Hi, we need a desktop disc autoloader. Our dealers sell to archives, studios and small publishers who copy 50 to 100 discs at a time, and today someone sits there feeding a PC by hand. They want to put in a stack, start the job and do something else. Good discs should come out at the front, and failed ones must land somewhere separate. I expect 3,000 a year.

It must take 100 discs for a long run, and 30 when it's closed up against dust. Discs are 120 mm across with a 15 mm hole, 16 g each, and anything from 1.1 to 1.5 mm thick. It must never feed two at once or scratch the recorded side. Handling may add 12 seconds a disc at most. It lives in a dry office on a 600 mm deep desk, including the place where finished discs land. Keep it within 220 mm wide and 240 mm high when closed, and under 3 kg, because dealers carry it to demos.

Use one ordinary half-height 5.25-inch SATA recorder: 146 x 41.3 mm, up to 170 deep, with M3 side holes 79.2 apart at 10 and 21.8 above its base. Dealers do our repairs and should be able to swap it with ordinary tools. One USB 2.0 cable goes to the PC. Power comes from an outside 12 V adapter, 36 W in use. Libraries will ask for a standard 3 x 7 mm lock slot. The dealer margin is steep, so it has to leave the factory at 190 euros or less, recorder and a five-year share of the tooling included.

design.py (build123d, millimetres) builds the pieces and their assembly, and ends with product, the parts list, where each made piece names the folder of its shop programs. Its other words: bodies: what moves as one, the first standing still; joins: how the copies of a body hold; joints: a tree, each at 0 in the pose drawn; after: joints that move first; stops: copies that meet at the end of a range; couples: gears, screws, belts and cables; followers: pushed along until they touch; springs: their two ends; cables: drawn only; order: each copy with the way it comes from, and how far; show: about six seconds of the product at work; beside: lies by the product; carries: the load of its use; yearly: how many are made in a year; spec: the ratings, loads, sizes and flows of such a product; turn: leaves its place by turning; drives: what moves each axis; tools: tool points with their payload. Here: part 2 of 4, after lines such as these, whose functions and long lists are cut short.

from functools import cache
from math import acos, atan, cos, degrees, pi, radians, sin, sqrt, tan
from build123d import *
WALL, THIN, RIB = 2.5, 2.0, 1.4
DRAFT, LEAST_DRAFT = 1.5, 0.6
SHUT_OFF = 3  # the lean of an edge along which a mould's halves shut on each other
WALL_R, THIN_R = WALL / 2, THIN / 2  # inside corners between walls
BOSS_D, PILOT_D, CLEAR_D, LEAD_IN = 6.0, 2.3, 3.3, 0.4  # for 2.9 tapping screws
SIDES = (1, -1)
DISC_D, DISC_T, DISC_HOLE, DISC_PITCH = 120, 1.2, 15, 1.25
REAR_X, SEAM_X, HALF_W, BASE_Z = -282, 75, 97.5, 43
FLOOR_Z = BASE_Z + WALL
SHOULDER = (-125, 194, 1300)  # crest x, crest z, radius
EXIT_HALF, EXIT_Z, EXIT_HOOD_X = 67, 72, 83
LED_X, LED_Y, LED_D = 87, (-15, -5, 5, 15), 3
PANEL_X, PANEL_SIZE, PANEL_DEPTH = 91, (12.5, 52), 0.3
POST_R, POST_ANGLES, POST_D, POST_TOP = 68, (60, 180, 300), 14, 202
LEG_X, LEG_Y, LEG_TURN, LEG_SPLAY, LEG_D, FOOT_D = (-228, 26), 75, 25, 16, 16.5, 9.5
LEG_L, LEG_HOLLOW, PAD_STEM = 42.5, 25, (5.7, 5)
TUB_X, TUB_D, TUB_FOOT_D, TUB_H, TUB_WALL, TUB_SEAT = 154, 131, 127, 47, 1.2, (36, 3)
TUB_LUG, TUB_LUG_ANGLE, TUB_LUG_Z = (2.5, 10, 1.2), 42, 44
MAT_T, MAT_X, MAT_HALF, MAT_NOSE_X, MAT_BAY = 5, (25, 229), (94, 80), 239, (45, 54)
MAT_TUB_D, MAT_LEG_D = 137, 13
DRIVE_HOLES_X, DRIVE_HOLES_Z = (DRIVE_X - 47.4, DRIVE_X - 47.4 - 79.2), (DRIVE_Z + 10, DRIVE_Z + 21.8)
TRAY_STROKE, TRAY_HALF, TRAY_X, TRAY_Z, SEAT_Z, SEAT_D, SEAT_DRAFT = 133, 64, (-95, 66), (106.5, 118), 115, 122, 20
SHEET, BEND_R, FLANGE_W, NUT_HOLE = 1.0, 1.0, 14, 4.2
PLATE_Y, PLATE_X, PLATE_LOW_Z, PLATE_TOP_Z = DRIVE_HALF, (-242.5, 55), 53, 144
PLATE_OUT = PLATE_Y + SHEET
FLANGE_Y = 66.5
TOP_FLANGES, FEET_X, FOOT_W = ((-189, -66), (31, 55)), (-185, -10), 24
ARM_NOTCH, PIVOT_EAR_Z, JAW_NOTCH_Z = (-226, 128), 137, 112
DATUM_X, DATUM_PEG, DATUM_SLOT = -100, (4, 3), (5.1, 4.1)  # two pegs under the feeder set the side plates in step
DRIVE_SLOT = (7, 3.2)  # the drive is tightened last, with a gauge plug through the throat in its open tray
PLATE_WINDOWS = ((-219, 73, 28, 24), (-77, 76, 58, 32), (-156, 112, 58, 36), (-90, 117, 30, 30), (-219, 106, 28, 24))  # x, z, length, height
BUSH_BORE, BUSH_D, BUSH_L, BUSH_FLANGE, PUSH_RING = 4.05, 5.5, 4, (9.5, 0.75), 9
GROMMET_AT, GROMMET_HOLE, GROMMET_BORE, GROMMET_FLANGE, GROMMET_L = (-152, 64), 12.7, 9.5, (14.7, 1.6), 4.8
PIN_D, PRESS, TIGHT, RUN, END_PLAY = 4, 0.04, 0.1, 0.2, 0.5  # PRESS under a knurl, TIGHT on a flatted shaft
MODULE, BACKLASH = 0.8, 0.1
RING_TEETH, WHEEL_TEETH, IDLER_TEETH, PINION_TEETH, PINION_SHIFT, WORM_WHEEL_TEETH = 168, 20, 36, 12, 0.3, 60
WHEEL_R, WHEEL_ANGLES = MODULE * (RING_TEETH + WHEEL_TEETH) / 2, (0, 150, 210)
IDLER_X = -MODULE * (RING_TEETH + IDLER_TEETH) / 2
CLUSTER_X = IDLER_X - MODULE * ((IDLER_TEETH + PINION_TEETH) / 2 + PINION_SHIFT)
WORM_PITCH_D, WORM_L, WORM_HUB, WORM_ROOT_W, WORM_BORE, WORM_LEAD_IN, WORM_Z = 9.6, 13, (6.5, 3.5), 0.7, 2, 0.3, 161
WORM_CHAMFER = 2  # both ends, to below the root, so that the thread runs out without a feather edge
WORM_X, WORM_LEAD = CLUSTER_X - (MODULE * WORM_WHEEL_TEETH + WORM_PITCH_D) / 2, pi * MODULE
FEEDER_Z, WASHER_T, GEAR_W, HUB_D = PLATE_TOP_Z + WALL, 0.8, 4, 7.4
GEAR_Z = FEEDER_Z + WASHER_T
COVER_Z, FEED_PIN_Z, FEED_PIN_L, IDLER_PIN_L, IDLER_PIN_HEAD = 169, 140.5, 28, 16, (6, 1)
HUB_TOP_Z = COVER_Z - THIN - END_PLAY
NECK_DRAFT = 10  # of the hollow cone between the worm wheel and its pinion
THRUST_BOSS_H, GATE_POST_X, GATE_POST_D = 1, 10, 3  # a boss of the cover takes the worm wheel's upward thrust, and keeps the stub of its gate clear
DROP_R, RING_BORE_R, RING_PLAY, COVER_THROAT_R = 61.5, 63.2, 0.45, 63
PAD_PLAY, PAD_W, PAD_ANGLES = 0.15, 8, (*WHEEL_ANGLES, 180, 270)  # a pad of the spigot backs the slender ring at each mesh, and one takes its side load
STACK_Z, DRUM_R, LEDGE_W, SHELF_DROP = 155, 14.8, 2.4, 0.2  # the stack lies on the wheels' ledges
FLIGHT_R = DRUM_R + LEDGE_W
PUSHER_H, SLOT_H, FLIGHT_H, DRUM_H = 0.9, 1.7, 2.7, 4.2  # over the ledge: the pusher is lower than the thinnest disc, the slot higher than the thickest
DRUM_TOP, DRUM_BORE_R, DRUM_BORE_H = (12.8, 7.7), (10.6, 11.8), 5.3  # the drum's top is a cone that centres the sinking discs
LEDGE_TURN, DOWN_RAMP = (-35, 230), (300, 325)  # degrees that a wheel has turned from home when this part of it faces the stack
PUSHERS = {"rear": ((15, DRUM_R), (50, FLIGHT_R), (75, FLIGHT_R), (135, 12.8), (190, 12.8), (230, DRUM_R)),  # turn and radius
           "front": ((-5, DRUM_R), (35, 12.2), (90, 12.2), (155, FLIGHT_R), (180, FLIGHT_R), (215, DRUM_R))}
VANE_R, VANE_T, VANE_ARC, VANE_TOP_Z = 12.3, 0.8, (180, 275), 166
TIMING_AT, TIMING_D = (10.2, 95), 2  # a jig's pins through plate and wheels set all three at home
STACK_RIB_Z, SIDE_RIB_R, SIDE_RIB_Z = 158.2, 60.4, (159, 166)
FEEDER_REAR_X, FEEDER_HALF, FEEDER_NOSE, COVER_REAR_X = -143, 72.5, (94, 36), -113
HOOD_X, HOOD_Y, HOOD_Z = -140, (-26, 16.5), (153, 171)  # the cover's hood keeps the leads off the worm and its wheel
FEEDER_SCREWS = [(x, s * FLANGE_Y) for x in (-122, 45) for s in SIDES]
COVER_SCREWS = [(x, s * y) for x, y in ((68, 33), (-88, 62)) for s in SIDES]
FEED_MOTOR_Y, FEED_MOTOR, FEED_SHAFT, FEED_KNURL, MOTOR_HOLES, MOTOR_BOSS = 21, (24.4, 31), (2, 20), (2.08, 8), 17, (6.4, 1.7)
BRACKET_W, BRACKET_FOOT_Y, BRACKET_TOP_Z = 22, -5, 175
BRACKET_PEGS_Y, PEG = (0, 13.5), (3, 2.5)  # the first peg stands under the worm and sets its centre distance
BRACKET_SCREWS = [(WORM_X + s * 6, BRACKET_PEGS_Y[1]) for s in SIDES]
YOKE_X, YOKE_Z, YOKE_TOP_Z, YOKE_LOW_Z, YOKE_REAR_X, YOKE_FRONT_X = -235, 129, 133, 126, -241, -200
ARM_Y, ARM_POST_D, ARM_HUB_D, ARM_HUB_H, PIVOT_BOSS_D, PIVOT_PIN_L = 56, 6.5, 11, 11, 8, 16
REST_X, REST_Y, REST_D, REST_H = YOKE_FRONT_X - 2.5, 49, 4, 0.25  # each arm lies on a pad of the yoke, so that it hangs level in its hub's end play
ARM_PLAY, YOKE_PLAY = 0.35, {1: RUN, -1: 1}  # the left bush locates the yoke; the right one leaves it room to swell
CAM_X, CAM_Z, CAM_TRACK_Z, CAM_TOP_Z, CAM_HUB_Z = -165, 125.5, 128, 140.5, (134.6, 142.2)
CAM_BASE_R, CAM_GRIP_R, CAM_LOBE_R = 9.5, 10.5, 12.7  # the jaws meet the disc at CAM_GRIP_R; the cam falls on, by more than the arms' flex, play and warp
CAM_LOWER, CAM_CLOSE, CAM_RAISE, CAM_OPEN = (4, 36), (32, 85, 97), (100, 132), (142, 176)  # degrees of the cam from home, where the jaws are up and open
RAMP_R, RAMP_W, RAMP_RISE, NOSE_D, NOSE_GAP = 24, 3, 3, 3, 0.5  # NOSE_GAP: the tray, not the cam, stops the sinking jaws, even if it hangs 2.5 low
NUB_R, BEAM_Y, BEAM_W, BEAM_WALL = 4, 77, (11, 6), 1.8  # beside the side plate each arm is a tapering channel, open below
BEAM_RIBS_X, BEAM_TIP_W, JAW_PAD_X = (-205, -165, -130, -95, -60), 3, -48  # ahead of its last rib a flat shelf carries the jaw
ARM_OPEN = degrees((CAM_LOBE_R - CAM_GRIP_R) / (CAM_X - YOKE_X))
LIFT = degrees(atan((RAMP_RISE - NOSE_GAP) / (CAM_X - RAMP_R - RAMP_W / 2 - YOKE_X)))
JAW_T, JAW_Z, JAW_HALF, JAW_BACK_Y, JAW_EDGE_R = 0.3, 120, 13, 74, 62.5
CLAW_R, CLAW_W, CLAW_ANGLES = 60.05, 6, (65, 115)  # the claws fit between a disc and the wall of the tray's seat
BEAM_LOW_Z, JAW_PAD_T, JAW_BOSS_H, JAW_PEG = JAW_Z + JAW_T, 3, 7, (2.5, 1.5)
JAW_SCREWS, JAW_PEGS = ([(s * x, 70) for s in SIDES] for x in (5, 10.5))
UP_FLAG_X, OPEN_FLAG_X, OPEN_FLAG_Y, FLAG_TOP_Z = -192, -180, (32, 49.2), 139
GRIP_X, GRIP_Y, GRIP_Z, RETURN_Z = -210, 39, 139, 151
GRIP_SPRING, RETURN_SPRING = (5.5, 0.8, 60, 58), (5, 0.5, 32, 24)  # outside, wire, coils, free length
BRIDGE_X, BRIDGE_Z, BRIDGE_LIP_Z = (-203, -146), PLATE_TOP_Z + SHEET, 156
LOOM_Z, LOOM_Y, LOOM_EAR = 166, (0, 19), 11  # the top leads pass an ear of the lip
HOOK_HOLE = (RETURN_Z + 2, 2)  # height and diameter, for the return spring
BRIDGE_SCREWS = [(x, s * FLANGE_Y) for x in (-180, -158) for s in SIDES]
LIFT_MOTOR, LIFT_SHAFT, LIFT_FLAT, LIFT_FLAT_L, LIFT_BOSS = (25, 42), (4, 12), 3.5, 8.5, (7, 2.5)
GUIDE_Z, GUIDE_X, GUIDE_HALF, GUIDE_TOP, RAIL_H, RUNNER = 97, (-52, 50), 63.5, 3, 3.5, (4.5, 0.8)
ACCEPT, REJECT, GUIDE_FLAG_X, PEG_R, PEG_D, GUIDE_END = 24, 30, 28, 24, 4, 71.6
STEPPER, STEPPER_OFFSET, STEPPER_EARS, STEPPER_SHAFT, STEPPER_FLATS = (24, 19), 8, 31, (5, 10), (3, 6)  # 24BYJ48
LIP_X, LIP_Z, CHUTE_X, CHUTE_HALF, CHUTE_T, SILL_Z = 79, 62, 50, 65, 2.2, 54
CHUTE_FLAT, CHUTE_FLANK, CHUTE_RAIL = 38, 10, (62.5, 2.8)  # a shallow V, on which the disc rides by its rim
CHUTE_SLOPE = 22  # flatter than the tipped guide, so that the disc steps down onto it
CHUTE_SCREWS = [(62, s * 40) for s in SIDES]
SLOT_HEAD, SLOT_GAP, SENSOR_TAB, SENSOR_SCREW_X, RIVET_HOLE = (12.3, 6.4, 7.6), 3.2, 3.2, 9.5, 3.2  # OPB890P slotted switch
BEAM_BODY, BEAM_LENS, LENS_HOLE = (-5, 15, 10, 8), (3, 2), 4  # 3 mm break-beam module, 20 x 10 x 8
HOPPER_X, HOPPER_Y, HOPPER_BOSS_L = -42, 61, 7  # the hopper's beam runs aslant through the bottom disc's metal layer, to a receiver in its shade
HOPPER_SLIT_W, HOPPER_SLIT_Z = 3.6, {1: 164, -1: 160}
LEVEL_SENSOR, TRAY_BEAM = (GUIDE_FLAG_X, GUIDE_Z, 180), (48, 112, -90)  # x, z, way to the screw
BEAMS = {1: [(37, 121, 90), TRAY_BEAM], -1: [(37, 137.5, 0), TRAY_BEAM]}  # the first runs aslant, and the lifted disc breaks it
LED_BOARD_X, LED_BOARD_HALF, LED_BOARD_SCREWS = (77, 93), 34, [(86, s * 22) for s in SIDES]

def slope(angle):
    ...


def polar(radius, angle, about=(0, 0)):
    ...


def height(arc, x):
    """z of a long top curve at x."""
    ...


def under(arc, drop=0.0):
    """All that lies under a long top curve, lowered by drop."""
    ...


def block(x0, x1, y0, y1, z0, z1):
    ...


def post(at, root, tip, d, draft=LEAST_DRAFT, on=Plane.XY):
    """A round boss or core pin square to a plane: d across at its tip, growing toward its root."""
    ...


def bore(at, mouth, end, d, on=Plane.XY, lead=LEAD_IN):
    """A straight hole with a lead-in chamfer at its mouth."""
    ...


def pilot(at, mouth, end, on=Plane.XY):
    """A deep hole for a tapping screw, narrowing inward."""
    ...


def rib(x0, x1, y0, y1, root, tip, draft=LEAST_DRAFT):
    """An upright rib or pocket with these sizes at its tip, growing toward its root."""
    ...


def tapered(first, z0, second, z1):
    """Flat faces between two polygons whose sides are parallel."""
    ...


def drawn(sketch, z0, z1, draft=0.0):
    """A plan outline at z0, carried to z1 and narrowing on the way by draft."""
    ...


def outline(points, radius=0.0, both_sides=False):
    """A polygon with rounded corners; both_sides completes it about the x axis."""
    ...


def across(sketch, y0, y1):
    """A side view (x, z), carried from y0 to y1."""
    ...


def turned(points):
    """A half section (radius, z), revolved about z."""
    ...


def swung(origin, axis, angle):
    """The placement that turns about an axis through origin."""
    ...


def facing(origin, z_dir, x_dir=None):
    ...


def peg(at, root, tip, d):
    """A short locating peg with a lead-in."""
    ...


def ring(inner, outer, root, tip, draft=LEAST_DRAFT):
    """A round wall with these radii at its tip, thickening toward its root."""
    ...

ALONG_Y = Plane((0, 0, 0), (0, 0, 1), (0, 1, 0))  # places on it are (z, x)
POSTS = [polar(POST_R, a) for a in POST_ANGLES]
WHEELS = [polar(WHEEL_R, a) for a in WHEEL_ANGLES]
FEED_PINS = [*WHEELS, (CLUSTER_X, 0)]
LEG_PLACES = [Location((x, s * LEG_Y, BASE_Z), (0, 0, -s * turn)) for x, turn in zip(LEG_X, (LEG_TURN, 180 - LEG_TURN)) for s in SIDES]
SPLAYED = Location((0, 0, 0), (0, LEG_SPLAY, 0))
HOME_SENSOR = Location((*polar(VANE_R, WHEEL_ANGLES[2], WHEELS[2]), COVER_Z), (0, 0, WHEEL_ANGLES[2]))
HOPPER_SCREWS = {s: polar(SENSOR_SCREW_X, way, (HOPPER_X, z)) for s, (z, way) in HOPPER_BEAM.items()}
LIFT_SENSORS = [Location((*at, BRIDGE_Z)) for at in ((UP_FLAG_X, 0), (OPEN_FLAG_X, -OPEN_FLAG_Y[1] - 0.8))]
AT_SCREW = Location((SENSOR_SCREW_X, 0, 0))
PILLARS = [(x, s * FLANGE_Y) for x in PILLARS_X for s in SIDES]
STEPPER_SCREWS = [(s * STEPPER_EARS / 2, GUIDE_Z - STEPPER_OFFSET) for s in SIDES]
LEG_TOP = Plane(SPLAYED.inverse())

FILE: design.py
@cache
def make_foot_pad():
    """Its sole is slanted so that it lies flat on the floor."""
    sole = LEG_L - BASE_Z / cos(radians(LEG_SPLAY))
    with BuildPart() as pad:
        add(post((0, 0), 0, -5, FOOT_D - 1, 4.5))
        split(bisect_by=LEG_TOP.moved(Location((0, 0, sole))), keep=Keep.TOP)
        add(post((0, 0), 0, PAD_STEM[1], PAD_STEM[0] - 0.1))
    return pad.part


@cache
def make_tub():
    top, foot, (seat_r, seat_h) = TUB_D / 2, TUB_FOOT_D / 2, TUB_SEAT
    with BuildPart() as tub:
        add(turned([(0, 0), (foot, 0), (top, TUB_LUG_Z), (top - 0.05, TUB_H), (top - TUB_WALL + 0.1, TUB_H), (foot - TUB_WALL + 0.05, TUB_WALL),
                    (0, TUB_WALL)]))
        fillet([e for e in tub.edges().filter_by(GeomType.CIRCLE) if e.center().Z < 5], 1.2)
        add(turned([(seat_r / 2 - 0.6, 0.5), (seat_r / 2 + 0.6, 0.5), (seat_r / 2 + 0.5, seat_h), (seat_r / 2 - 0.5, seat_h)]))  # the pile rests on it
        with PolarLocations(top + TUB_LUG[0] / 2 - 0.6, 3, TUB_LUG_ANGLE):
            with Locations((0, 0, TUB_LUG_Z)):
                Box(TUB_LUG[0] + 0.6, *TUB_LUG[1:])
    return tub.part


FEET = [(place * SPLAYED * Location((0, 0, -BASE_Z / cos(radians(LEG_SPLAY)) + 2.5))).position for place in LEG_PLACES]


@cache
def make_mat():
    rear = [(MAT_X[1], MAT_HALF[1]), (MAT_X[0], MAT_HALF[0]), (MAT_X[0], MAT_BAY[1] + 16), MAT_BAY]
    with BuildPart() as mat:
        with BuildSketch() as plan:
            with BuildLine():
                Polyline(*rear, *((x, -y) for x, y in rear[::-1]))
                ThreePointArc((MAT_X[1], -MAT_HALF[1]), (MAT_NOSE_X, 0), rear[0])
            make_face()
            fillet(plan.vertices(), 7)
            with Locations((TUB_X, 0)):
                Circle(MAT_TUB_D / 2, mode=Mode.SUBTRACT)
            with Locations(*((p.X, p.Y) for p in FEET[2:])):
                Circle(MAT_LEG_D / 2, mode=Mode.SUBTRACT)
        extrude(amount=MAT_T)
    return mat.part


def ramp_z(x, y=0):
    """Height of the chute's face."""
    return LIP_Z + (LIP_X - x) * slope(CHUTE_SLOPE) + max(abs(y) - CHUTE_FLAT, 0) * slope(CHUTE_FLANK)


def sloped(lift, thick, half=CHUTE_HALF + 1, beyond=1):
    """A band along the chute, its top lift above the chute's face."""
    front, length = LIP_X + beyond, LIP_X - CHUTE_X + 2 * beyond
    top = [(y, ramp_z(front, y) + lift) for y in (-half, -CHUTE_FLAT, CHUTE_FLAT, half)]
    with BuildPart() as band:
        with BuildSketch(Plane.YZ.offset(front)):
            add(outline([*top, *((y, z - thick) for y, z in top[::-1])]))
        extrude(amount=length / cos(radians(CHUTE_SLOPE)), dir=(-1, 0, slope(CHUTE_SLOPE)))
    return band.part


APRON_Z, APRON_BACK_X = BASE_Z + 0.3, LIP_X - WALL  # its back at the lip's height


def behind_apron():
    top = EXIT_Z + 20
    return rib(CHUTE_X - 20, APRON_BACK_X - (top - LIP_Z) * slope(SHUT_OFF), -HALF_W, HALF_W, BASE_Z - 20, top, SHUT_OFF)


@cache
def make_exit_chute():
    rail_y, rail_h = CHUTE_RAIL
    with BuildPart() as chute:
        add(block(CHUTE_X, LIP_X + 1, -CHUTE_HALF, CHUTE_HALF, APRON_Z, GUIDE_Z) - behind_apron())
        add([post(at, GUIDE_Z, FLOOR_Z, BOSS_D) for at in CHUTE_SCREWS])
        add(sloped(39, 40), mode=Mode.SUBTRACT)
        add([sloped(0, CHUTE_T), sloped(rail_h, rail_h + 1) - block(0, 2 * LIP_X, -rail_y, rail_y, 0, GUIDE_Z)])
        fillet([e for e in chute.edges() if abs(e.center().X - APRON_BACK_X) < 1 and abs(e.center().Z - ramp_z(e.center().X, e.center().Y) + CHUTE_T) < 0.1], THIN_R)
        add(rib(CHUTE_X + 0.6, LIP_X - 0.3, -CHUTE_HALF + 0.6, CHUTE_HALF - 0.6, BASE_Z, EXIT_Z + 12), mode=Mode.INTERSECT)
        add([pilot(at, FLOOR_Z, ramp_z(at[0]) - 3) for at in CHUTE_SCREWS], mode=Mode.SUBTRACT)
    return chute.part


def discs(count):
    """A pile of discs with their rounded rims."""
    r = DISC_D / 2
    rim = [p for k in range(count) for p in ((r - 0.1, k * DISC_PITCH), (r, (k + 0.5) * DISC_PITCH))]
    return turned([(DISC_HOLE / 2, 0), *rim, (r - 0.1, count * DISC_PITCH), (DISC_HOLE / 2, count * DISC_PITCH)])


@cache
def make_disc():
    with BuildPart() as disc:
        with BuildSketch():
            Circle(DISC_D / 2)
            Circle(DISC_HOLE / 2, mode=Mode.SUBTRACT)
        extrude(amount=DISC_T)
    return disc.part


# Chassis

BEND_OUT = BEND_R + SHEET


def folded(length, reach, thick=SHEET, radius=BEND_R):
    """A bend and its flange: it leaves a sheet that ends at z = 0 between y = -thick and 0, and turns toward -y. It runs along x."""
    outer = radius + thick
    with BuildPart() as flange:
        with BuildSketch(Plane.YZ):
            with Locations((-outer, 0)):
                Circle(outer)
                Circle(radius, mode=Mode.SUBTRACT)
                Rectangle(outer, outer, align=Align.MIN, mode=Mode.INTERSECT)
            with Locations((-reach, radius)):
                Rectangle(reach - outer, thick, align=Align.MIN)
        extrude(amount=length / 2, both=True)
    return flange.part


def slot_seat():
    """The window for a slot sensor's head and the hole for its rivet."""
    with BuildSketch() as seat:
        RectangleRounded(SLOT_HEAD[0] + 0.4, SLOT_HEAD[1] + 0.4, 0.3)
        with Locations(AT_SCREW):
            Circle(RIVET_HOLE / 2)
    return seat.sketch


def bush_holes(side):
    return [(YOKE_X, YOKE_Z), (0, GUIDE_Z)] if side > 0 else [(YOKE_X, YOKE_Z)]


def plate_view(side, top, foot, bush_d=BUSH_D):
    """A side plate seen from the side, with its flanges running out to the heights top and foot. The jaw passes between the flanges."""
    feet = [p for x in FEET_X for p in ((x - FOOT_W / 2, PLATE_LOW_Z), (x - FOOT_W / 2, foot), (x + FOOT_W / 2, foot), (x + FOOT_W / 2, PLATE_LOW_Z))]
    (rear0, rear1), (front0, front1) = TOP_FLANGES
    rim = [(PLATE_X[0], PLATE_LOW_Z), *feet, (PLATE_X[1], PLATE_LOW_Z), (front1, top), (front0, top), (front0, JAW_NOTCH_Z), (rear1, JAW_NOTCH_Z), (rear1, top),
           (rear0, top), (rear0, ARM_NOTCH[1]), ARM_NOTCH, (ARM_NOTCH[0], PIVOT_EAR_Z), (PLATE_X[0], PIVOT_EAR_Z)]
    with BuildSketch() as view:
        add(outline(rim))
        fillet([v for v in view.vertices() if foot + 0.1 < v.Y < top - 0.1], 2)
        for x, z, length, high in PLATE_WINDOWS:
            with Locations((x, z)):
                RectangleRounded(length, high, 5, mode=Mode.SUBTRACT)
        with Locations(*((x, DRIVE_HOLES_Z[1]) for x in DRIVE_HOLES_X)):
            SlotOverall(*DRIVE_SLOT, mode=Mode.SUBTRACT)
        holes = [(GROMMET_AT, GROMMET_HOLE), *((at, bush_d) for at in bush_holes(side)), *((at, NUT_HOLE) for at in plate_nuts(side)),
                 *(((x, z), LENS_HOLE) for x, z, _ in BEAMS[side])]
        if side > 0:  # the ends of this window stop the guide's peg
            high, low = GUIDE_Z + PEG_R * sin(radians(ACCEPT)) + PEG_D / 2, GUIDE_Z - PEG_R * sin(radians(REJECT)) - PEG_D / 2
            add(outline([(-PEG_R - 3, low), (9 - PEG_R, low), (9 - PEG_R, high), (-PEG_R - 3, high)], 2), mode=Mode.SUBTRACT)
            add(Location(LEVEL_SENSOR[:2], LEVEL_SENSOR[2]) * slot_seat(), mode=Mode.SUBTRACT)
        else:
            holes.append(((0, GUIDE_Z), 9.3))
        for at, d in holes:
            with Locations(at):
                Circle(d / 2, mode=Mode.SUBTRACT)
    return view.sketch


def plate_nuts(side):
    return [polar(SENSOR_SCREW_X, way, (x, z)) for x, z, way in BEAMS[side]] + (STEPPER_SCREWS if side < 0 else [])


TOP_NUTS_X = sorted({x for x, _ in FEEDER_SCREWS + BRIDGE_SCREWS})


def side_plate(side):
    top, foot = PLATE_TOP_Z - BEND_OUT, FLOOR_Z + BEND_OUT
    with BuildPart() as plate:
        add(across(plate_view(side, top, foot), side * PLATE_Y, side * PLATE_OUT))
        add([facing(((x0 + x1) / 2, side * PLATE_OUT, top), (0, 0, 1), (side, 0, 0)) * folded(x1 - x0, FLANGE_W) for x0, x1 in TOP_FLANGES])
        add([facing((x, side * PLATE_OUT, foot), (0, 0, -1), (-side, 0, 0)) * folded(FOOT_W, FLANGE_W) for x in FEET_X])
        add([post((x, side * FLANGE_Y), top, PLATE_TOP_Z, NUT_HOLE, 0) for x in TOP_NUTS_X], mode=Mode.SUBTRACT)
        add([post((x, side * FLANGE_Y), FLOOR_Z, foot, NUT_HOLE, 0) for x in FEET_X], mode=Mode.SUBTRACT)
        with BuildSketch(Plane.XY.offset(top)):
            with Locations((DATUM_X, side * FLANGE_Y)):
                SlotOverall(*DATUM_SLOT, rotation=90)
        extrude(amount=BEND_OUT, mode=Mode.SUBTRACT)
    return plate.part


@cache
def make_left_plate():
    return side_plate(1)


@cache
def make_right_plate():
    return side_plate(-1)


def bridge_view(rear, front):
    """The bridge seen from above, between these two x."""
    with BuildSketch() as view:
        add(outline([(rear, PLATE_OUT), (front, PLATE_OUT)], both_sides=True))
        add([Location((0, 0, -BRIDGE_Z)) * place * slot_seat() for place in LIFT_SENSORS], mode=Mode.SUBTRACT)
        with Locations(*BRIDGE_SCREWS, *((CAM_X, s * MOTOR_HOLES / 2) for s in SIDES)):
            Circle(3.4 / 2, mode=Mode.SUBTRACT)
        with Locations((CAM_X, 0)):
            Circle(LIFT_BOSS[0] / 2 + 0.1, mode=Mode.SUBTRACT)
        with Locations((sum(BRIDGE_X) / 2, 44)):
            RectangleRounded(38, 26, 5, mode=Mode.SUBTRACT)
    return view.sketch


def loom_ear(root):
    """The ear of the bridge's lip seen from the front (y, z), from the height root up."""
    y0, y1, top = LOOM_Y[0] - LOOM_EAR, LOOM_Y[1] + LOOM_EAR, LOOM_Z + LOOM_EAR
    with BuildSketch() as ear:
        add(outline([(y0, root), (y1, root), (y1, top), (y0, top)]))
        fillet(ear.vertices().group_by(Axis.Y)[-1], 5)
        with Locations(*((y, LOOM_Z) for y in LOOM_Y)):
            Circle(GROMMET_HOLE / 2, mode=Mode.SUBTRACT)
    return ear.sketch


@cache
def make_bridge():
    rear = BRIDGE_X[0] + BEND_OUT
    with BuildPart() as bridge:
        add(drawn(bridge_view(rear, BRIDGE_X[1]), PLATE_TOP_Z, BRIDGE_Z))
        add(facing((rear, 0, PLATE_TOP_Z), (-1, 0, 0), (0, 1, 0)) * folded(2 * PLATE_OUT, BRIDGE_LIP_Z - PLATE_TOP_Z))
        with BuildSketch(Plane.YZ.offset(BRIDGE_X[0])):
            add(loom_ear(BRIDGE_LIP_Z))
        extrude(amount=SHEET)
        add(post((0, HOOK_HOLE[0]), BRIDGE_X[0], rear, HOOK_HOLE[1], 0, Plane.YZ), mode=Mode.SUBTRACT)
    return bridge.part


BRACKET_HOLES = [(WORM_Z, MOTOR_BOSS[0] + 0.1), *((WORM_Z + s * MOTOR_HOLES / 2, 3.2) for s in SIDES)]


def bracket_foot_holes():
    """For the screws, and a hole and a slot for the pegs."""
    with BuildSketch() as holes:
        with Locations(*BRACKET_SCREWS):
            Circle(CLEAR_D / 2)
        with Locations((WORM_X, BRACKET_PEGS_Y[0])):
            Circle((PEG[0] + 0.1) / 2)
        with Locations((WORM_X, BRACKET_PEGS_Y[1])):
            SlotOverall(PEG[0] + 1.1, PEG[0] + 0.1, rotation=90)
    return holes.sketch


@cache
def make_motor_bracket():
    low = FEEDER_Z + BEND_OUT
    with BuildPart() as bracket:
        add(block(WORM_X - BRACKET_W / 2, WORM_X + BRACKET_W / 2, FEED_MOTOR_Y - SHEET, FEED_MOTOR_Y, low, BRACKET_TOP_Z))
        add(facing((WORM_X, FEED_MOTOR_Y, low), (0, 0, -1), (-1, 0, 0)) * folded(BRACKET_W, FEED_MOTOR_Y - BRACKET_FOOT_Y))
        add([post((z, WORM_X), FEED_MOTOR_Y - SHEET, FEED_MOTOR_Y, d, 0, ALONG_Y) for z, d in BRACKET_HOLES], mode=Mode.SUBTRACT)
        add(drawn(bracket_foot_holes(), FEEDER_Z, low), mode=Mode.SUBTRACT)
    return bracket.part


# Feeder


def gear(teeth, phase=0.0, shift=0.0):
    """A 20 degree involute outline with a tooth at the angle phase."""
    pitch = MODULE * teeth / 2
    base_r, tip, root = pitch * cos(radians(20)), pitch + MODULE * (1 + shift), pitch - MODULE * (1.25 - shift)
    involute = lambda r: tan(acos(base_r / r)) - acos(base_r / r)
    thick = pi * MODULE / 2 + 2 * shift * MODULE * slope(20) - BACKLASH
    half = lambda r: degrees(thick / (2 * pitch) + involute(pitch) - involute(max(r, base_r)))
    start = max(base_r, root)
    edges = []
    for k in range(teeth):
        point = lambda r, way, k=k: polar(r, phase + 360 * k / teeth + way * half(r))
        for way in SIDES:
            edges.append(Edge.make_three_point_arc(*(point(r, way) for r in (start, (start + tip) / 2, tip))))
            if root < start:
                edges.append(Edge.make_line(point(root, way), point(start, way)))
        edges += [Edge.make_line(point(tip, -1), point(tip, 1)), Edge.make_line(point(root, 1), point(root, -1, k + 1))]
    face = Face(Wire(edges))
    return face if face.normal_at().Z > 0 else -face


def sector(radius, arc):
    with BuildSketch() as sketch:
        with BuildLine():
            ThreePointArc(polar(radius, arc[0]), polar(radius, sum(arc) / 2), polar(radius, arc[1]))
            Polyline(polar(radius, arc[1]), (0, 0), polar(radius, arc[0]))
        make_face()
    return sketch.sketch


def long_bore(length):
    """A running bore, drafted from its middle toward both ends."""
    return [*(post((0, 0), end, length / 2, PIN_D + 0.15) for end in (0, length)), post((0, 0), 0, LEAD_IN, PIN_D + 0.3, 45)]


def feeder_plan(rear_x):
    return outline([(rear_x, FEEDER_HALF), (PLATE_X[1], FEEDER_HALF), (PLATE_X[1], 60), (70, 44), FEEDER_NOSE], 3, True)


@cache
def make_feeder_plate():
    rim_z, plan = GEAR_Z + GEAR_W, feeder_plan(FEEDER_REAR_X)
    pillars = [(at, COVER_Z if at[0] < COVER_REAR_X else COVER_Z - THIN) for at in PILLARS]
    pad = ring(DROP_R + 0.5, RING_BORE_R - PAD_PLAY, PLATE_TOP_Z + 1, rim_z) & rib(0, WHEEL_R, -PAD_W / 2, PAD_W / 2, PLATE_TOP_Z, rim_z)
    with BuildPart() as plate:
        add(drawn(plan, PLATE_TOP_Z, rim_z, 1))
        add(drawn(offset(plan, -RIB - 0.2, mode=Mode.PRIVATE), rim_z, FEEDER_Z, 1), mode=Mode.SUBTRACT)
        add(block(FEEDER_REAR_X - 1, FEEDER_REAR_X + 3, 0, FEED_MOTOR_Y + FEED_MOTOR[1] + 4, FEEDER_Z, rim_z), mode=Mode.SUBTRACT)
        add([ring(DROP_R + 0.1, RING_BORE_R - RING_PLAY, PLATE_TOP_Z + 1, rim_z), ring(DROP_R + 1, RING_BORE_R + 2, PLATE_TOP_Z + 1, GEAR_Z, 0)])  # spigot and track of the ring gear
        add([Location((0, 0, 0), a) * pad for a in PAD_ANGLES])
        add([post(at, FEEDER_Z, FEED_PIN_Z, PIVOT_BOSS_D) for at in (*FEED_PINS, (IDLER_X, 0))])
        add([*(post(at, FEEDER_Z, COVER_Z - THIN, BOSS_D) for at in COVER_SCREWS), *(post(at, FEEDER_Z, FEEDER_Z - 9, BOSS_D) for at in BRACKET_SCREWS)])
        add([post((x, y), FEEDER_Z, top, BOSS_D) for (x, y), top in pillars])
        add([*(peg((DATUM_X, s * FLANGE_Y), PLATE_TOP_Z, PLATE_TOP_Z - DATUM_PEG[1], DATUM_PEG[0]) for s in SIDES),
             *(peg((WORM_X, y), FEEDER_Z, FEEDER_Z + PEG[1], PEG[0]) for y in BRACKET_PEGS_Y)])
        add(post((0, 0), rim_z, PLATE_TOP_Z, 2 * DROP_R, 1), mode=Mode.SUBTRACT)
        add([bore(at, FEEDER_Z, FEED_PIN_Z, PIN_D - PRESS) for at in (*FEED_PINS, (IDLER_X, 0))], mode=Mode.SUBTRACT)
        add([*(bore(at, COVER_Z - THIN, COVER_Z - THIN - 9, PILOT_D) for at in COVER_SCREWS),
             *(bore(at, FEEDER_Z, FEEDER_Z - 9, PILOT_D) for at in BRACKET_SCREWS)], mode=Mode.SUBTRACT)
        add([*(post(at, PLATE_TOP_Z, COVER_Z - THIN - 9 - RIB, 3) for at in COVER_SCREWS), *(post(at, PLATE_TOP_Z, top - THIN, 3) for at, top in pillars)],
            mode=Mode.SUBTRACT)
        add([post(polar(TIMING_AT[0], a + 180 + TIMING_AT[1], at), PLATE_TOP_Z, FEEDER_Z, TIMING_D, 0) for at, a in zip(WHEELS, WHEEL_ANGLES)], mode=Mode.SUBTRACT)
        add([post(at, PLATE_TOP_Z, FEEDER_Z, 3.4, 0) for at in FEEDER_SCREWS], mode=Mode.SUBTRACT)
    return plate.part


SKIRT_Z = GEAR_Z + GEAR_W + END_PLAY  # keeps the ring gear down


def cover_throat():
    return post((0, 0), COVER_Z, SKIRT_Z, 2 * COVER_THROAT_R - 0.4)


def skirt_notches():
    """Under the three ribs, where the bottom disc moves aside."""
    return [Location((0, 0, 0), a) * rib(DISC_D / 2, POST_R - 2.5, -2, 2, SKIRT_Z - 1, STACK_RIB_Z, SHUT_OFF) for a in POST_ANGLES]


def skirt_windows():
    """A gap for each feed wheel, and a slit for the hopper's beam on each side."""
    x0, x1 = HOPPER_X - HOPPER_SLIT_W / 2, HOPPER_X + HOPPER_SLIT_W / 2
    return [*(post(at, SKIRT_Z - 1, COVER_Z - THIN, 2 * (FLIGHT_R + LEDGE_W) + 1.2, SHUT_OFF) for at in WHEELS),
            *(rib(x0, x1, s * (HOPPER_Y - 20), s * (HOPPER_Y - HOPPER_BOSS_L - 1), SKIRT_Z - 1, HOPPER_SLIT_Z[s], SHUT_OFF) for s in SIDES)]


def hood_room():
    with BuildPart() as room:
        add(rib(HOOD_X + THIN, COVER_REAR_X, HOOD_Y[0] + THIN, HOOD_Y[1] - THIN, HOOD_Z[0] - 1, HOOD_Z[1] - THIN))
        fillet([e for e in room.edges() if e.center().Z > HOOD_Z[0]], THIN_R)
    return room.part


def hopper_pilot(side):
    x, z = HOPPER_SCREWS[side]
    return bore((z, x), side * HOPPER_Y, side * (HOPPER_Y - HOPPER_BOSS_L - 0.2), PILOT_D, ALONG_Y)


@cache
def make_feeder_cover():
    low, inside, boss_z = SKIRT_Z, COVER_Z - THIN, COVER_Z - 10
    short = [*LED_BOARD_SCREWS, tuple((HOME_SENSOR * AT_SCREW).position)[:2]]
    bosses = [*((at, boss_z) for at in POSTS), *((at, boss_z + 1.5) for at in short)]
    with BuildPart() as side_rib:  # keeps the bottom disc on its way while it is pushed to and fro
        add(rib(SIDE_RIB_R + 0.2, COVER_THROAT_R + 0.5, -1, 1, low, COVER_Z))
        add(across(outline([(SIDE_RIB_R, SIDE_RIB_Z[0]), (COVER_THROAT_R + 0.2, SIDE_RIB_Z[1]), (COVER_THROAT_R + 0.2, COVER_Z), (SIDE_RIB_R, COVER_Z)]), -2, 2),
            mode=Mode.SUBTRACT)
    with BuildPart() as hood:  # a roof, and walls behind the worm and beyond its end; the motor's bracket closes the other side
        (y0, y1), (hem, roof) = HOOD_Y, HOOD_Z
        add([rib(HOOD_X + 0.2, HOOD_X + THIN, y0 + 0.2, y1 - 0.2, inside, hem), rib(HOOD_X + 0.2, COVER_REAR_X - 0.2, y0 + 0.2, y0 + THIN, inside, hem)])
        fillet(hood.edges().sort_by_distance((HOOD_X + THIN, y0 + THIN, (inside + hem) / 2))[0], THIN_R)
        add(rib(HOOD_X, COVER_REAR_X + THIN, y0, y1, inside, roof))
    with BuildPart() as cover:
        add([drawn(feeder_plan(COVER_REAR_X), inside, COVER_Z), post((0, 0), inside, low, 2 * (COVER_THROAT_R + 1.6))])
        fillet(cover.edges().filter_by_position(Axis.Z, inside - 0.1, inside + 0.1).sort_by(SortBy.LENGTH)[-1], THIN_R)
        add([*skirt_windows(), *skirt_notches()], mode=Mode.SUBTRACT)
        add([*(post(at, inside, end, BOSS_D) for at, end in bosses), post((CLUSTER_X, 0), inside, inside - THRUST_BOSS_H, HUB_D)])
        add([Location((0, 0, 0), a) * rib(COVER_THROAT_R, POST_R - 2, -1, 1, inside, boss_z) for a in POST_ANGLES])
        add([hood.part, *(rib(x - BOSS_D / 2, x + BOSS_D / 2, s * (HOPPER_Y - HOPPER_BOSS_L), s * (HOPPER_Y - 0.08), inside, z - BOSS_D / 2)
                          for s, (x, z) in HOPPER_SCREWS.items())])
        add([cover_throat(), hood_room(), *(hopper_pilot(s) for s in SIDES)], mode=Mode.SUBTRACT)
        add([post((x, s * (HOPPER_Y - HOPPER_BOSS_L / 2)), COVER_Z, z + PILOT_D / 2 + RIB, 3.4) for s, (x, z) in HOPPER_SCREWS.items()], mode=Mode.SUBTRACT)
        add([Location((0, 0, 0), a) * rib(POST_R - POST_D / 2, COVER_THROAT_R + 0.5, -1.2, 1.2, STACK_RIB_Z, COVER_Z) for a in POST_ANGLES])  # the posts' lines run on down the throat
        add([Location((0, 0, 0), s * 90) * side_rib.part for s in SIDES])
        add([pilot(at, COVER_Z, end) for at, end in bosses], mode=Mode.SUBTRACT)
        add([*(bore(at, inside, COVER_Z, PIN_D + RUN) for at in WHEELS), bore((CLUSTER_X, 0), inside - THRUST_BOSS_H, COVER_Z, PIN_D + RUN)], mode=Mode.SUBTRACT)
        with BuildSketch(Plane.XY.offset(inside)):
            with Locations(*COVER_SCREWS):
                Circle(CLEAR_D / 2)
            with Locations(*FEEDER_SCREWS[2:]):
                Circle(4)
            with Locations(Location((0, 0, -COVER_Z)) * HOME_SENSOR):
                Rectangle(SLOT_HEAD[0] + RUN, SLOT_HEAD[1] + RUN)
        extrude(amount=THIN, mode=Mode.SUBTRACT)
    return cover.part


@cache
def make_ring_gear():
    with BuildPart() as wheel:
        with BuildSketch():
            add(gear(RING_TEETH, 180 / RING_TEETH))
        extrude(amount=GEAR_W)
        add(bore((0, 0), 0, GEAR_W, 2 * RING_BORE_R), mode=Mode.SUBTRACT)
    return wheel.part


LEDGE_H = STACK_Z - GEAR_Z


def cam_plan(table, grow=0.0):
    """An outline through (turn, radius): so far from the axis on +x once the piece has made that turn."""
    with BuildSketch() as plan:
        with BuildLine():
            closed = [(table[0][0] + 360, table[0][1]), *table[::-1]]
            for (t0, r0), (t1, r1) in zip(closed, closed[1:]):
                ThreePointArc(polar(r0 + grow, -t0), polar((r0 + r1) / 2 + grow, -(t0 + t1) / 2), polar(r1 + grow, -t1))
        make_face()
    return plan.sketch


def swept(radius, turn, low, high):
    """The part of a feed wheel that faces the stack between two turns, with heights over its ledge."""
    return drawn(sector(radius, (-turn[1], -turn[0])), LEDGE_H + low, LEDGE_H + high)

def over_ramp(turn, start, end):
    """All above a slope on a feed wheel's rim, which runs between two turns from one height over the ledge to another."""
    half = FLIGHT_R * sin(radians(turn[1] - turn[0]) / 2)
    side = [(u * half, LEDGE_H + (start + end + u * (end - start)) / 2) for u in (-1.3, 1.3)]
    return Location((0, 0, 0), -sum(turn) / 2 - 90) * across(outline([*side, *((x, LEDGE_H + DRUM_H) for x, _ in side[::-1])]), 0, FLIGHT_R + 1)


def up_ramp(kind):
    """The turns between which the pusher stands farthest out."""
    return [turn for turn, radius in PUSHERS[kind] if radius == FLIGHT_R]


def feed_wheel(kind):
    """+x points at the stack, which lies on the ledge. No edge enters between two discs: the rear pushers slide the bottom disc forward, and
    ramps rise under the rim of the next, which now overhangs; then the front wheel does the same the other way. The flights carry the stack,
    the ledges leave, the disc falls, and the last ramps set the stack down again."""
    table, up, floor, top = PUSHERS[kind], up_ramp(kind), LEDGE_H - THIN, HUB_TOP_Z - GEAR_Z
    carry, (tip_r, tip_h) = (up[1], DOWN_RAMP[0]), DRUM_TOP
    with BuildPart() as flight:
        add([swept(FLIGHT_R, up, 0, FLIGHT_H), swept(FLIGHT_R, carry, SLOT_H, FLIGHT_H), swept(FLIGHT_R, DOWN_RAMP, -THIN / 2, FLIGHT_H)])
        add([over_ramp(up, PUSHER_H - 0.1, FLIGHT_H), over_ramp(DOWN_RAMP, FLIGHT_H, 0)], mode=Mode.SUBTRACT)
    with BuildPart() as wheel:
        with BuildSketch():
            add(gear(WHEEL_TEETH))
        extrude(amount=floor)
        add([post((0, 0), LEDGE_H - SHELF_DROP, floor, 2 * DRUM_BORE_R[1] + THIN, 30), swept(FLIGHT_R, LEDGE_TURN, -THIN, -SHELF_DROP)])
        add(drawn(cam_plan(table, LEDGE_W), floor, LEDGE_H) & swept(2 * FLIGHT_R, LEDGE_TURN, -THIN, 0))
        add(drawn(cam_plan(table), LEDGE_H - SHELF_DROP, LEDGE_H + PUSHER_H))
        add(drawn(cam_plan(table), LEDGE_H, LEDGE_H + SLOT_H) & (post((0, 0), 0, top, 2 * DRUM_R, 0) + swept(2 * FLIGHT_R, carry, 0, SLOT_H)))
        add(flight.part)
        add(turned([(0, LEDGE_H + SLOT_H), (DRUM_R, LEDGE_H + SLOT_H), (DRUM_R - 0.05, LEDGE_H + DRUM_H), (tip_r, LEDGE_H + tip_h), (0, LEDGE_H + tip_h)]))
        add(turned([(0, LEDGE_H), (DRUM_BORE_R[0], LEDGE_H), (DRUM_BORE_R[0] + 0.05, LEDGE_H + FLIGHT_H), (DRUM_BORE_R[1] - 0.05, LEDGE_H + DRUM_BORE_H),
                    (DRUM_BORE_R[1], LEDGE_H + tip_h), (0, LEDGE_H + tip_h)]), mode=Mode.SUBTRACT)
        add(post((0, 0), LEDGE_H, THIN, 10.8), mode=Mode.SUBTRACT)
        add(post((0, 0), THIN, top, HUB_D - 0.4))
        if kind == "rear":  # the home sensor's vane: its first edge tells that the disc is let go, its last that the turn is done
            vane = ring(VANE_R - VANE_T / 2, VANE_R + VANE_T / 2, LEDGE_H + tip_h, VANE_TOP_Z - GEAR_Z)
            add(vane & drawn(sector(FLIGHT_R, VANE_ARC), LEDGE_H + tip_h, top, LEAST_DRAFT))
        add([*long_bore(top), post(polar(*TIMING_AT), floor, top, TIMING_D, 0)], mode=Mode.SUBTRACT)
    return wheel.part


@cache
def make_feed_wheel():
    return feed_wheel("rear")


@cache
def make_front_feed_wheel():
    return feed_wheel("front")


WORM_WHEEL_Z, WORM_WHEEL_H = WORM_Z - GEAR_W / 2 - GEAR_Z, HUB_TOP_Z - THRUST_BOSS_H - GEAR_Z


@cache
def make_idler():
    top = FEED_PIN_Z + IDLER_PIN_L - GEAR_Z - END_PLAY
    with BuildPart() as wheel:
        with BuildSketch():
            add(gear(IDLER_TEETH))
        extrude(amount=GEAR_W)
        add(post((0, 0), GEAR_W, THIN, MODULE * (IDLER_TEETH - 8), 2), mode=Mode.SUBTRACT)
        add(post((0, 0), THIN, top, HUB_D))
        add(bore((0, 0), 0, top, PIN_D + RUN), mode=Mode.SUBTRACT)
    return wheel.part


@cache
def make_worm_wheel():
    neck, web, top = GEAR_W + 1, WORM_WHEEL_Z + GEAR_W - THIN, WORM_WHEEL_H
    with BuildPart() as wheel:
        with BuildSketch():
            add(gear(PINION_TEETH, 180 / PINION_TEETH, PINION_SHIFT))
        extrude(amount=neck)
        with BuildSketch(Plane.XY.offset(WORM_WHEEL_Z)):
            add(gear(WORM_WHEEL_TEETH, 180 / WORM_WHEEL_TEETH))
        extrude(amount=GEAR_W)
        add(post((0, 0), WORM_WHEEL_Z, web, MODULE * (WORM_WHEEL_TEETH - 8)), mode=Mode.SUBTRACT)  # recessed from below, so that it stays on the ejector half
        add(post((0, 0), web, neck, 14, NECK_DRAFT))
        add(post((0, 0), top, neck + THIN, 10.6, NECK_DRAFT), mode=Mode.SUBTRACT)
        add([post((0, 0), neck + THIN, top, HUB_D - 0.4), post((GATE_POST_X, 0), web + THIN, top, GATE_POST_D)])
        add(long_bore(top), mode=Mode.SUBTRACT)
    return wheel.part


WORM_TIP_D, WORM_ROOT_D = WORM_PITCH_D + 2 * MODULE, WORM_PITCH_D - 2.5 * MODULE


@cache
def make_worm():
    """One right-hand start; the hub is toward -z, and a crest lies on +x at z = 0."""
    start, flare = -(2.5 + 1) * WORM_LEAD, (WORM_TIP_D / 2 + 0.2 - WORM_ROOT_D / 2) * slope(20)
    with BuildPart() as groove:
        with BuildSketch(Plane.XZ):
            add(outline([(WORM_ROOT_D / 2, -WORM_ROOT_W / 2), (WORM_TIP_D / 2 + 0.2, -WORM_ROOT_W / 2 - flare), (WORM_TIP_D / 2 + 0.2, WORM_ROOT_W / 2 + flare),
                         (WORM_ROOT_D / 2, WORM_ROOT_W / 2)]))
        sweep(path=Edge.make_helix(WORM_LEAD, WORM_LEAD, WORM_PITCH_D / 2), is_frenet=True)
    with BuildPart() as worm:
        with Locations(Location((0, 0, 0), 90)):
            Cylinder(WORM_TIP_D / 2, WORM_L)
        for k in range(7):
            add(Location((0, 0, start + k * WORM_LEAD)) * groove.part, mode=Mode.SUBTRACT)
        end_r, shoulder = WORM_TIP_D / 2 - WORM_CHAMFER, WORM_L / 2 - WORM_CHAMFER - 1
        add(turned([(0, -WORM_L / 2), (end_r, -WORM_L / 2), (WORM_TIP_D / 2 + 1, -shoulder), (WORM_TIP_D / 2 + 1, shoulder), (end_r, WORM_L / 2), (0, WORM_L / 2)]),
            mode=Mode.INTERSECT)
        add(post((0, 0), -WORM_L / 2, -WORM_L / 2 - WORM_HUB[1], WORM_HUB[0], 0))
        add(bore((0, 0), -WORM_L / 2 - WORM_HUB[1], WORM_L / 2, WORM_BORE, lead=WORM_LEAD_IN), mode=Mode.SUBTRACT)
    return worm.part


@cache
def make_light_pipe():
    top = height(SHOULDER, LED_X + THIN) - WALL
    with BuildPart() as pipe:
        add(block(LED_X - THIN, LED_X + THIN, LED_Y[0] - 2.5, LED_Y[-1] + 2.5, top - RIB, top + 2) & under(SHOULDER, WALL))
        add([post((LED_X, y), top - 0.5, top + 4, LED_D - RUN, 0) for y in LED_Y])
        add(under(SHOULDER, PANEL_DEPTH), mode=Mode.INTERSECT)
    return pipe.part


# Lifter

WEB_TOP_Z, ARM_POST_Z = YOKE_TOP_Z + WALL, YOKE_TOP_Z + ARM_HUB_H + ARM_PLAY
HORN_X = (YOKE_REAR_X + 0.5, YOKE_X)


def hook_fin(x0, x1, root, eye_z):
    """An upright fin in the plane y = 0, notched for a spring's eye."""
    middle = (x0 + x1) / 2
    return rib(x0, x1, -1, 1, root, eye_z + 2.5) - rib(middle - 0.6, middle + 0.6, -3, 3, eye_z + 3, eye_z - 0.3, 3)


def flag(x, y0, y1):
    """A fin that stands in the middle of a slot sensor at x when the yoke is raised."""
    return rib(x, x + 1, y0, y1, YOKE_TOP_Z, FLAG_TOP_Z)


@cache
def make_yoke():
    floor = YOKE_TOP_Z - WALL
    plan = outline([(YOKE_REAR_X, ARM_Y + 6), (YOKE_FRONT_X - 18, ARM_Y + 6), (YOKE_FRONT_X, ARM_Y - 4)], 3, True)
    nose_x, nose_z = CAM_X - RAMP_R, CAM_TRACK_Z + NOSE_GAP + NOSE_D / 2
    with BuildPart() as yoke:
        add(drawn(plan, YOKE_TOP_Z, YOKE_LOW_Z, 1))
        add(drawn(offset(plan, -1.8, mode=Mode.PRIVATE), YOKE_LOW_Z, floor, 1), mode=Mode.SUBTRACT)
        add([rib(YOKE_REAR_X + 1, YOKE_FRONT_X - 1, y - 0.7, y + 0.7, floor, YOKE_LOW_Z) for y in (-30, 0, 30)])
        add([block(YOKE_FRONT_X - 1, nose_x + 3, -4, 4, floor, YOKE_TOP_Z), block(YOKE_FRONT_X - 1, nose_x + 3, -NOSE_D / 2, NOSE_D / 2, nose_z, floor)])
        add(post((0, nose_z), YOKE_FRONT_X - 1, nose_x + 3, NOSE_D, 0, Plane.YZ))  # rides on the cam's ramps
        add([flag(UP_FLAG_X, -3, 3), hook_fin(*HORN_X, YOKE_TOP_Z, RETURN_Z)])
        for s in SIDES:
            end = PLATE_Y - BUSH_FLANGE[1] - YOKE_PLAY[s]
            add([post((YOKE_Z, YOKE_X), s * (ARM_Y + 4.5), s * end, PIVOT_BOSS_D - 0.6, on=ALONG_Y),
                 post((YOKE_X, s * ARM_Y), YOKE_TOP_Z, ARM_POST_Z, ARM_POST_D),
                 post((REST_X, s * REST_Y), YOKE_TOP_Z, YOKE_TOP_Z + REST_H, REST_D, DRAFT)])
            add([bore((YOKE_Z, YOKE_X), s * end, s * (ARM_Y + 6), PIN_D - PRESS, ALONG_Y),
                 pilot((YOKE_X, s * ARM_Y), ARM_POST_Z, YOKE_TOP_Z - 1)], mode=Mode.SUBTRACT)
    return yoke.part


NUB = (CAM_X, CAM_GRIP_R + NUB_R)
JAW_PAD_Y = JAW_SCREWS[0][1] - 3.5
BEAM_TOE_X = BEAM_RIBS_X[-1] + (YOKE_TOP_Z - BEAM_LOW_Z) * slope(SHUT_OFF)  # the channel's end leans out to here


def beam_edge(x):
    """y of the outer edge of an arm's channel."""
    return BEAM_Y + BEAM_W[0] + (BEAM_W[1] - BEAM_W[0]) * (x - BEAM_RIBS_X[0]) / (BEAM_RIBS_X[-1] - BEAM_RIBS_X[0])


def beam_plan(x0, x1, inset):
    return [(x0, BEAM_Y + inset), (x1, BEAM_Y + inset), (x1, beam_edge(x1) - inset), (x0, beam_edge(x0) - inset)]


def heel(side):
    """Relief under an arm's hub, so that the arm can tip up."""
    return across(outline([(YOKE_X, YOKE_TOP_Z), (YOKE_X - 10, YOKE_TOP_Z + 10 * slope(2)), (YOKE_X - 10, YOKE_TOP_Z)]), side * (ARM_Y - 10), side * (ARM_Y + 10))


@cache
def make_left_arm():
    """As it stands when lowered and closed on a disc."""
    root_x, hub_top, (rear, *_, front) = TOP_FLANGES[0][0] - 6, YOKE_TOP_Z + ARM_HUB_H, BEAM_RIBS_X
    taper = (YOKE_TOP_Z - BEAM_LOW_Z) * slope(LEAST_DRAFT)
    side_view = across(outline([(root_x - 12, WEB_TOP_Z), (root_x - 12, YOKE_TOP_Z), (root_x + 20, BEAM_LOW_Z), (JAW_HALF, BEAM_LOW_Z),
                                (JAW_HALF, BEAM_LOW_Z + JAW_BOSS_H), (front, WEB_TOP_Z)]), ARM_Y, HALF_W)  # its front stays under the feeder
    with BuildPart() as beam:
        add(tapered(beam_plan(rear, front, 0), YOKE_TOP_Z, beam_plan(rear + taper, BEAM_TOE_X, taper), BEAM_LOW_Z))
        for x0, x1 in zip(BEAM_RIBS_X, BEAM_RIBS_X[1:]):
            x0, x1 = x0 + BEAM_WALL / 2, x1 - BEAM_WALL / 2 - (x1 == front)
            with BuildPart(mode=Mode.SUBTRACT) as pocket:
                add(tapered(beam_plan(x0 + taper, x1 - taper, BEAM_WALL + taper), YOKE_TOP_Z, beam_plan(x0, x1, BEAM_WALL), BEAM_LOW_Z))
                fillet([e for e in pocket.edges() if e.center().Z > BEAM_LOW_Z + 1], BEAM_WALL / 2)
        add(rib(front - 1, JAW_HALF - 0.2, BEAM_Y + 0.4, BEAM_Y + 2.4, BEAM_LOW_Z, WEB_TOP_Z))
        add(side_view, mode=Mode.INTERSECT)
    with BuildPart() as arm:
        with BuildSketch(Plane.XY.offset(YOKE_TOP_Z)):
            add(outline([polar(ARM_HUB_D / 2, 125, (YOKE_X, ARM_Y)), (rear, beam_edge(rear)), (front, beam_edge(front)), (front, BEAM_Y),
                         (root_x, BEAM_Y), (root_x, ARM_Y - 2), polar(NUB_R, 40, NUB), polar(NUB_R, 240, NUB), polar(ARM_HUB_D / 2, 240, (YOKE_X, ARM_Y))]))
            with Locations(NUB):
                Circle(NUB_R)
        extrude(amount=WALL)
        with BuildSketch(Plane.XY.offset(BEAM_LOW_Z)):
            add(outline([(front, BEAM_Y + 0.2), (BEAM_TOE_X, BEAM_Y + 0.2), (JAW_PAD_X, JAW_PAD_Y), (JAW_HALF, JAW_PAD_Y), (JAW_HALF, BEAM_Y + BEAM_TIP_W),
                         (front, beam_edge(front) - 0.2)]))
        extrude(amount=JAW_PAD_T)
        add([beam.part, post((YOKE_X, ARM_Y), YOKE_TOP_Z, hub_top, ARM_HUB_D)])
        add([*(post(at, BEAM_LOW_Z, BEAM_LOW_Z + JAW_BOSS_H, BOSS_D) for at in JAW_SCREWS),
             *(peg(at, BEAM_LOW_Z, BEAM_LOW_Z - JAW_PEG[1], JAW_PEG[0]) for at in JAW_PEGS)])
        add([flag(OPEN_FLAG_X, *OPEN_FLAG_Y), Location((GRIP_X, 0, 0), 90) * hook_fin(GRIP_Y, GRIP_Y + 5.5, WEB_TOP_Z, GRIP_Z)])
        add([post((YOKE_X, ARM_Y), YOKE_TOP_Z, hub_top, ARM_POST_D + ARM_PLAY), *(bore(at, BEAM_LOW_Z, BEAM_LOW_Z + JAW_BOSS_H, PILOT_D) for at in JAW_SCREWS)],
            mode=Mode.SUBTRACT)
        add([post((YOKE_X, ARM_Y), YOKE_TOP_Z, YOKE_TOP_Z + LEAD_IN, ARM_POST_D + ARM_PLAY + 0.2, 45), heel(1)], mode=Mode.SUBTRACT)
    return arm.part


@cache
def make_right_arm():
    with BuildPart() as arm:
        add(make_left_arm())
        mirror(about=Plane.XZ, mode=Mode.REPLACE)
    return arm.part


CLAW_ROOT_R = CLAW_R + 2 * JAW_T  # where a claw's bend begins


def jaw_view(root_r):
    """The jaw seen from above, its two ears running in to this radius."""
    ear = lambda angle, radius, way: polar(way * CLAW_W / 2, angle + 90, polar(radius, angle))
    front, rear = CLAW_ANGLES
    with BuildSketch() as view:
        with BuildLine():
            rim = Polyline(ear(front, JAW_EDGE_R, 1), ear(front, root_r, 1), ear(front, root_r, -1), ear(front, JAW_EDGE_R, -1), (JAW_HALF, JAW_BACK_Y),
                           (-JAW_HALF, JAW_BACK_Y), ear(rear, JAW_EDGE_R, 1), ear(rear, root_r, 1), ear(rear, root_r, -1), ear(rear, JAW_EDGE_R, -1))
            ThreePointArc(rim @ 1, (0, JAW_EDGE_R), rim @ 0)
        make_face()
        for places, d in ((JAW_SCREWS, CLEAR_D), (JAW_PEGS, JAW_PEG[0] + 0.1)):
            with Locations(*places):
                Circle(d / 2, mode=Mode.SUBTRACT)
    return view.sketch


@cache
def make_jaw():
    """About the disc's axis. Its two claws come down on the tray's top, slide inward, drop into the gap round the disc and pinch its rim."""
    with BuildPart() as jaw:
        add(drawn(jaw_view(CLAW_ROOT_R), JAW_Z, BEAM_LOW_Z))
        for a in CLAW_ANGLES:
            add(facing((*polar(CLAW_ROOT_R, a), BEAM_LOW_Z), (*polar(-1, a), 0), (*polar(-1, a + 90), 0)) * folded(CLAW_W, BEAM_LOW_Z - SEAT_Z, JAW_T, JAW_T))
    return jaw.part


def lobes(inset):
    """The cam's two opening lobes; the arms' nubs bear on them along y. They let the jaws in gently, and then fall steeply away."""
    half_turn = list(zip((*CAM_CLOSE, *CAM_OPEN), (CAM_LOBE_R, CAM_GRIP_R, CAM_BASE_R, CAM_BASE_R, CAM_LOBE_R)))
    return cam_plan([(turn + start, radius) for start in (-90, 90) for turn, radius in half_turn], -inset)


def flatted(d, flat, z0, z1, both=False):
    """A shaft end with one flat or two."""
    return post((0, 0), z0, z1, d, 0) & block(-flat / 2 if both else -d, flat / 2 if both else flat - d / 2, -d, d, z0, z1)


@cache
def make_lift_cam():
    """Half a turn is one cycle: lower, close, raise, dwell, open. Its hub lies between the end of the shaft's flat and a push-on ring."""
    shoulder = BRIDGE_Z - LIFT_SHAFT[1] + LIFT_FLAT_L
    crest = 180 - (CAM_RAISE[1] + CAM_LOWER[0] + 180) / 2
    top, foot = (RAMP_R * sin(radians(crest + turn)) for turn in CAM_LOWER)
    taper = (YOKE_TOP_Z - CAM_TRACK_Z) * slope(LEAST_DRAFT)
    with BuildPart() as cam:
        add(post((0, 0), CAM_Z, CAM_TRACK_Z + RAMP_RISE, 2 * RAMP_R + RAMP_W))
        add(post((0, 0), CAM_TOP_Z, CAM_TRACK_Z, 2 * RAMP_R - RAMP_W), mode=Mode.SUBTRACT)
        humps = outline([(-30, CAM_Z), (30, CAM_Z), (30, CAM_TRACK_Z), (foot, CAM_TRACK_Z), (top, CAM_TRACK_Z + RAMP_RISE), (-top, CAM_TRACK_Z + RAMP_RISE),
                         (-foot, CAM_TRACK_Z), (-30, CAM_TRACK_Z)])
        add(Location((0, 0, 0), crest + 90) * across(humps, -30, 30), mode=Mode.INTERSECT)
        add(drawn(lobes(-taper), CAM_TRACK_Z, CAM_TOP_Z, LEAST_DRAFT))
        add(drawn(lobes(1.8), CAM_Z, CAM_TOP_Z - THIN, LEAST_DRAFT), mode=Mode.SUBTRACT)
        add([post((0, 0), CAM_TOP_Z - 1, end, PIVOT_BOSS_D) for end in CAM_HUB_Z])
        add(flatted(LIFT_SHAFT[0] - TIGHT, LIFT_FLAT - TIGHT, CAM_HUB_Z[0], shoulder), mode=Mode.SUBTRACT)
        add(bore((0, 0), CAM_HUB_Z[1], shoulder, LIFT_SHAFT[0]), mode=Mode.SUBTRACT)
    return cam.part


GRIP_L = 2 * (GRIP_Y + (GRIP_X - YOKE_X) * sin(radians(ARM_OPEN)) - 0.15)
YOKE_PLACE = swung((YOKE_X, 0, YOKE_Z), (0, -1, 0), LIFT)
ON_RESTS = YOKE_PLACE * Location((0, 0, REST_H))
GRIP_ENDS = [tuple((ON_RESTS * Location((GRIP_X - 0.7, -s * GRIP_L / 2, GRIP_Z))).position) for s in SIDES]
RETURN_X = (YOKE_PLACE * Location((HORN_X[1] + 0.3, 0, RETURN_Z))).position.X
RETURN_L = BRIDGE_X[0] - RETURN_X - 0.05


def spring(length, outside, wire):
    with BuildPart() as coil:
        with BuildSketch():
            Circle(outside / 2)
            Circle(outside / 2 - wire, mode=Mode.SUBTRACT)
        extrude(amount=length)
    return coil.part


@cache
def make_grip_spring():
    return spring(GRIP_L, *GRIP_SPRING[:2])


@cache
def make_return_spring():
    return spring(RETURN_L, *RETURN_SPRING[:2])


# Accept and reject guide


@cache
def make_guide():
    """About its pivot. The disc rides on two runners, clear of its data face."""
    inner, floor = GUIDE_HALF - THIN, GUIDE_TOP - RUNNER[1]
    shaft_end = -PLATE_OUT + STEPPER_SHAFT[1]
    with BuildPart() as guide:
        add(block(*GUIDE_X, -GUIDE_HALF, GUIDE_HALF, 0, floor))
        with BuildSketch():
            with Locations(*((x, s * 27) for x in (-26, 26) for s in SIDES)):
                RectangleRounded(36, 40, 6)
        extrude(amount=floor, mode=Mode.SUBTRACT)
        add([rib(x - 0.7, x + 0.7, -inner, inner, 0, -4) for x in (GUIDE_X[0] + 4, 0, GUIDE_X[1] - 4)])
        for s in SIDES:
            rail = lambda ends, y0, y1: [(GUIDE_X[0] + ends, s * y0), (GUIDE_X[1] - ends, s * y0), (GUIDE_X[1] - ends, s * y1), (GUIDE_X[0] + ends, s * y1)]
            add(block(*GUIDE_X, s * (inner - RUNNER[0]), s * GUIDE_HALF, floor, GUIDE_TOP))
            add(tapered(rail(0, inner, GUIDE_HALF), GUIDE_TOP, rail(0.1, inner + 1.2, GUIDE_HALF - 0.1), GUIDE_TOP + RAIL_H))  # flared, to catch the disc
            add(rib(GUIDE_X[0] + 3, GUIDE_X[1] - 3, s * (inner - 0.1), s * (GUIDE_HALF - 0.1), 0, -5))
            fillet(guide.edges().sort_by_distance((0, s * inner, GUIDE_TOP))[0], THIN_R)
        roots = guide.edges().filter_by_position(Axis.Z, -0.1, 0.1).filter_by(lambda e: e.length > 40 and GUIDE_X[0] < e.center().X < GUIDE_X[1])
        fillet(roots.filter_by(Axis.X).filter_by(lambda e: abs(e.center().Y) < inner), THIN_R)
        add([post((0, 0), s * (inner + 0.2), s * GUIDE_END, PIVOT_BOSS_D if s > 0 else 9, 0, ALONG_Y) for s in SIDES])
        add(block(GUIDE_FLAG_X - 0.6, GUIDE_FLAG_X + 0.6, GUIDE_HALF - 0.5, PLATE_Y - 2, -1.5, 1.5))
        add(post((0, -PEG_R), GUIDE_HALF - 1, PLATE_OUT + 1, PEG_D, 0, ALONG_Y))
        add(bore((0, 0), GUIDE_END, inner + 1.2, PIN_D - PRESS, ALONG_Y), mode=Mode.SUBTRACT)
        add([bore((0, 0), -GUIDE_END, shaft_end - STEPPER_FLATS[1] + 0.2, STEPPER_SHAFT[0] + 0.1, ALONG_Y),
             ALONG_Y.location * flatted(STEPPER_SHAFT[0] - TIGHT, STEPPER_FLATS[0] - TIGHT, -GUIDE_END, shaft_end, True)], mode=Mode.SUBTRACT)
    return guide.part
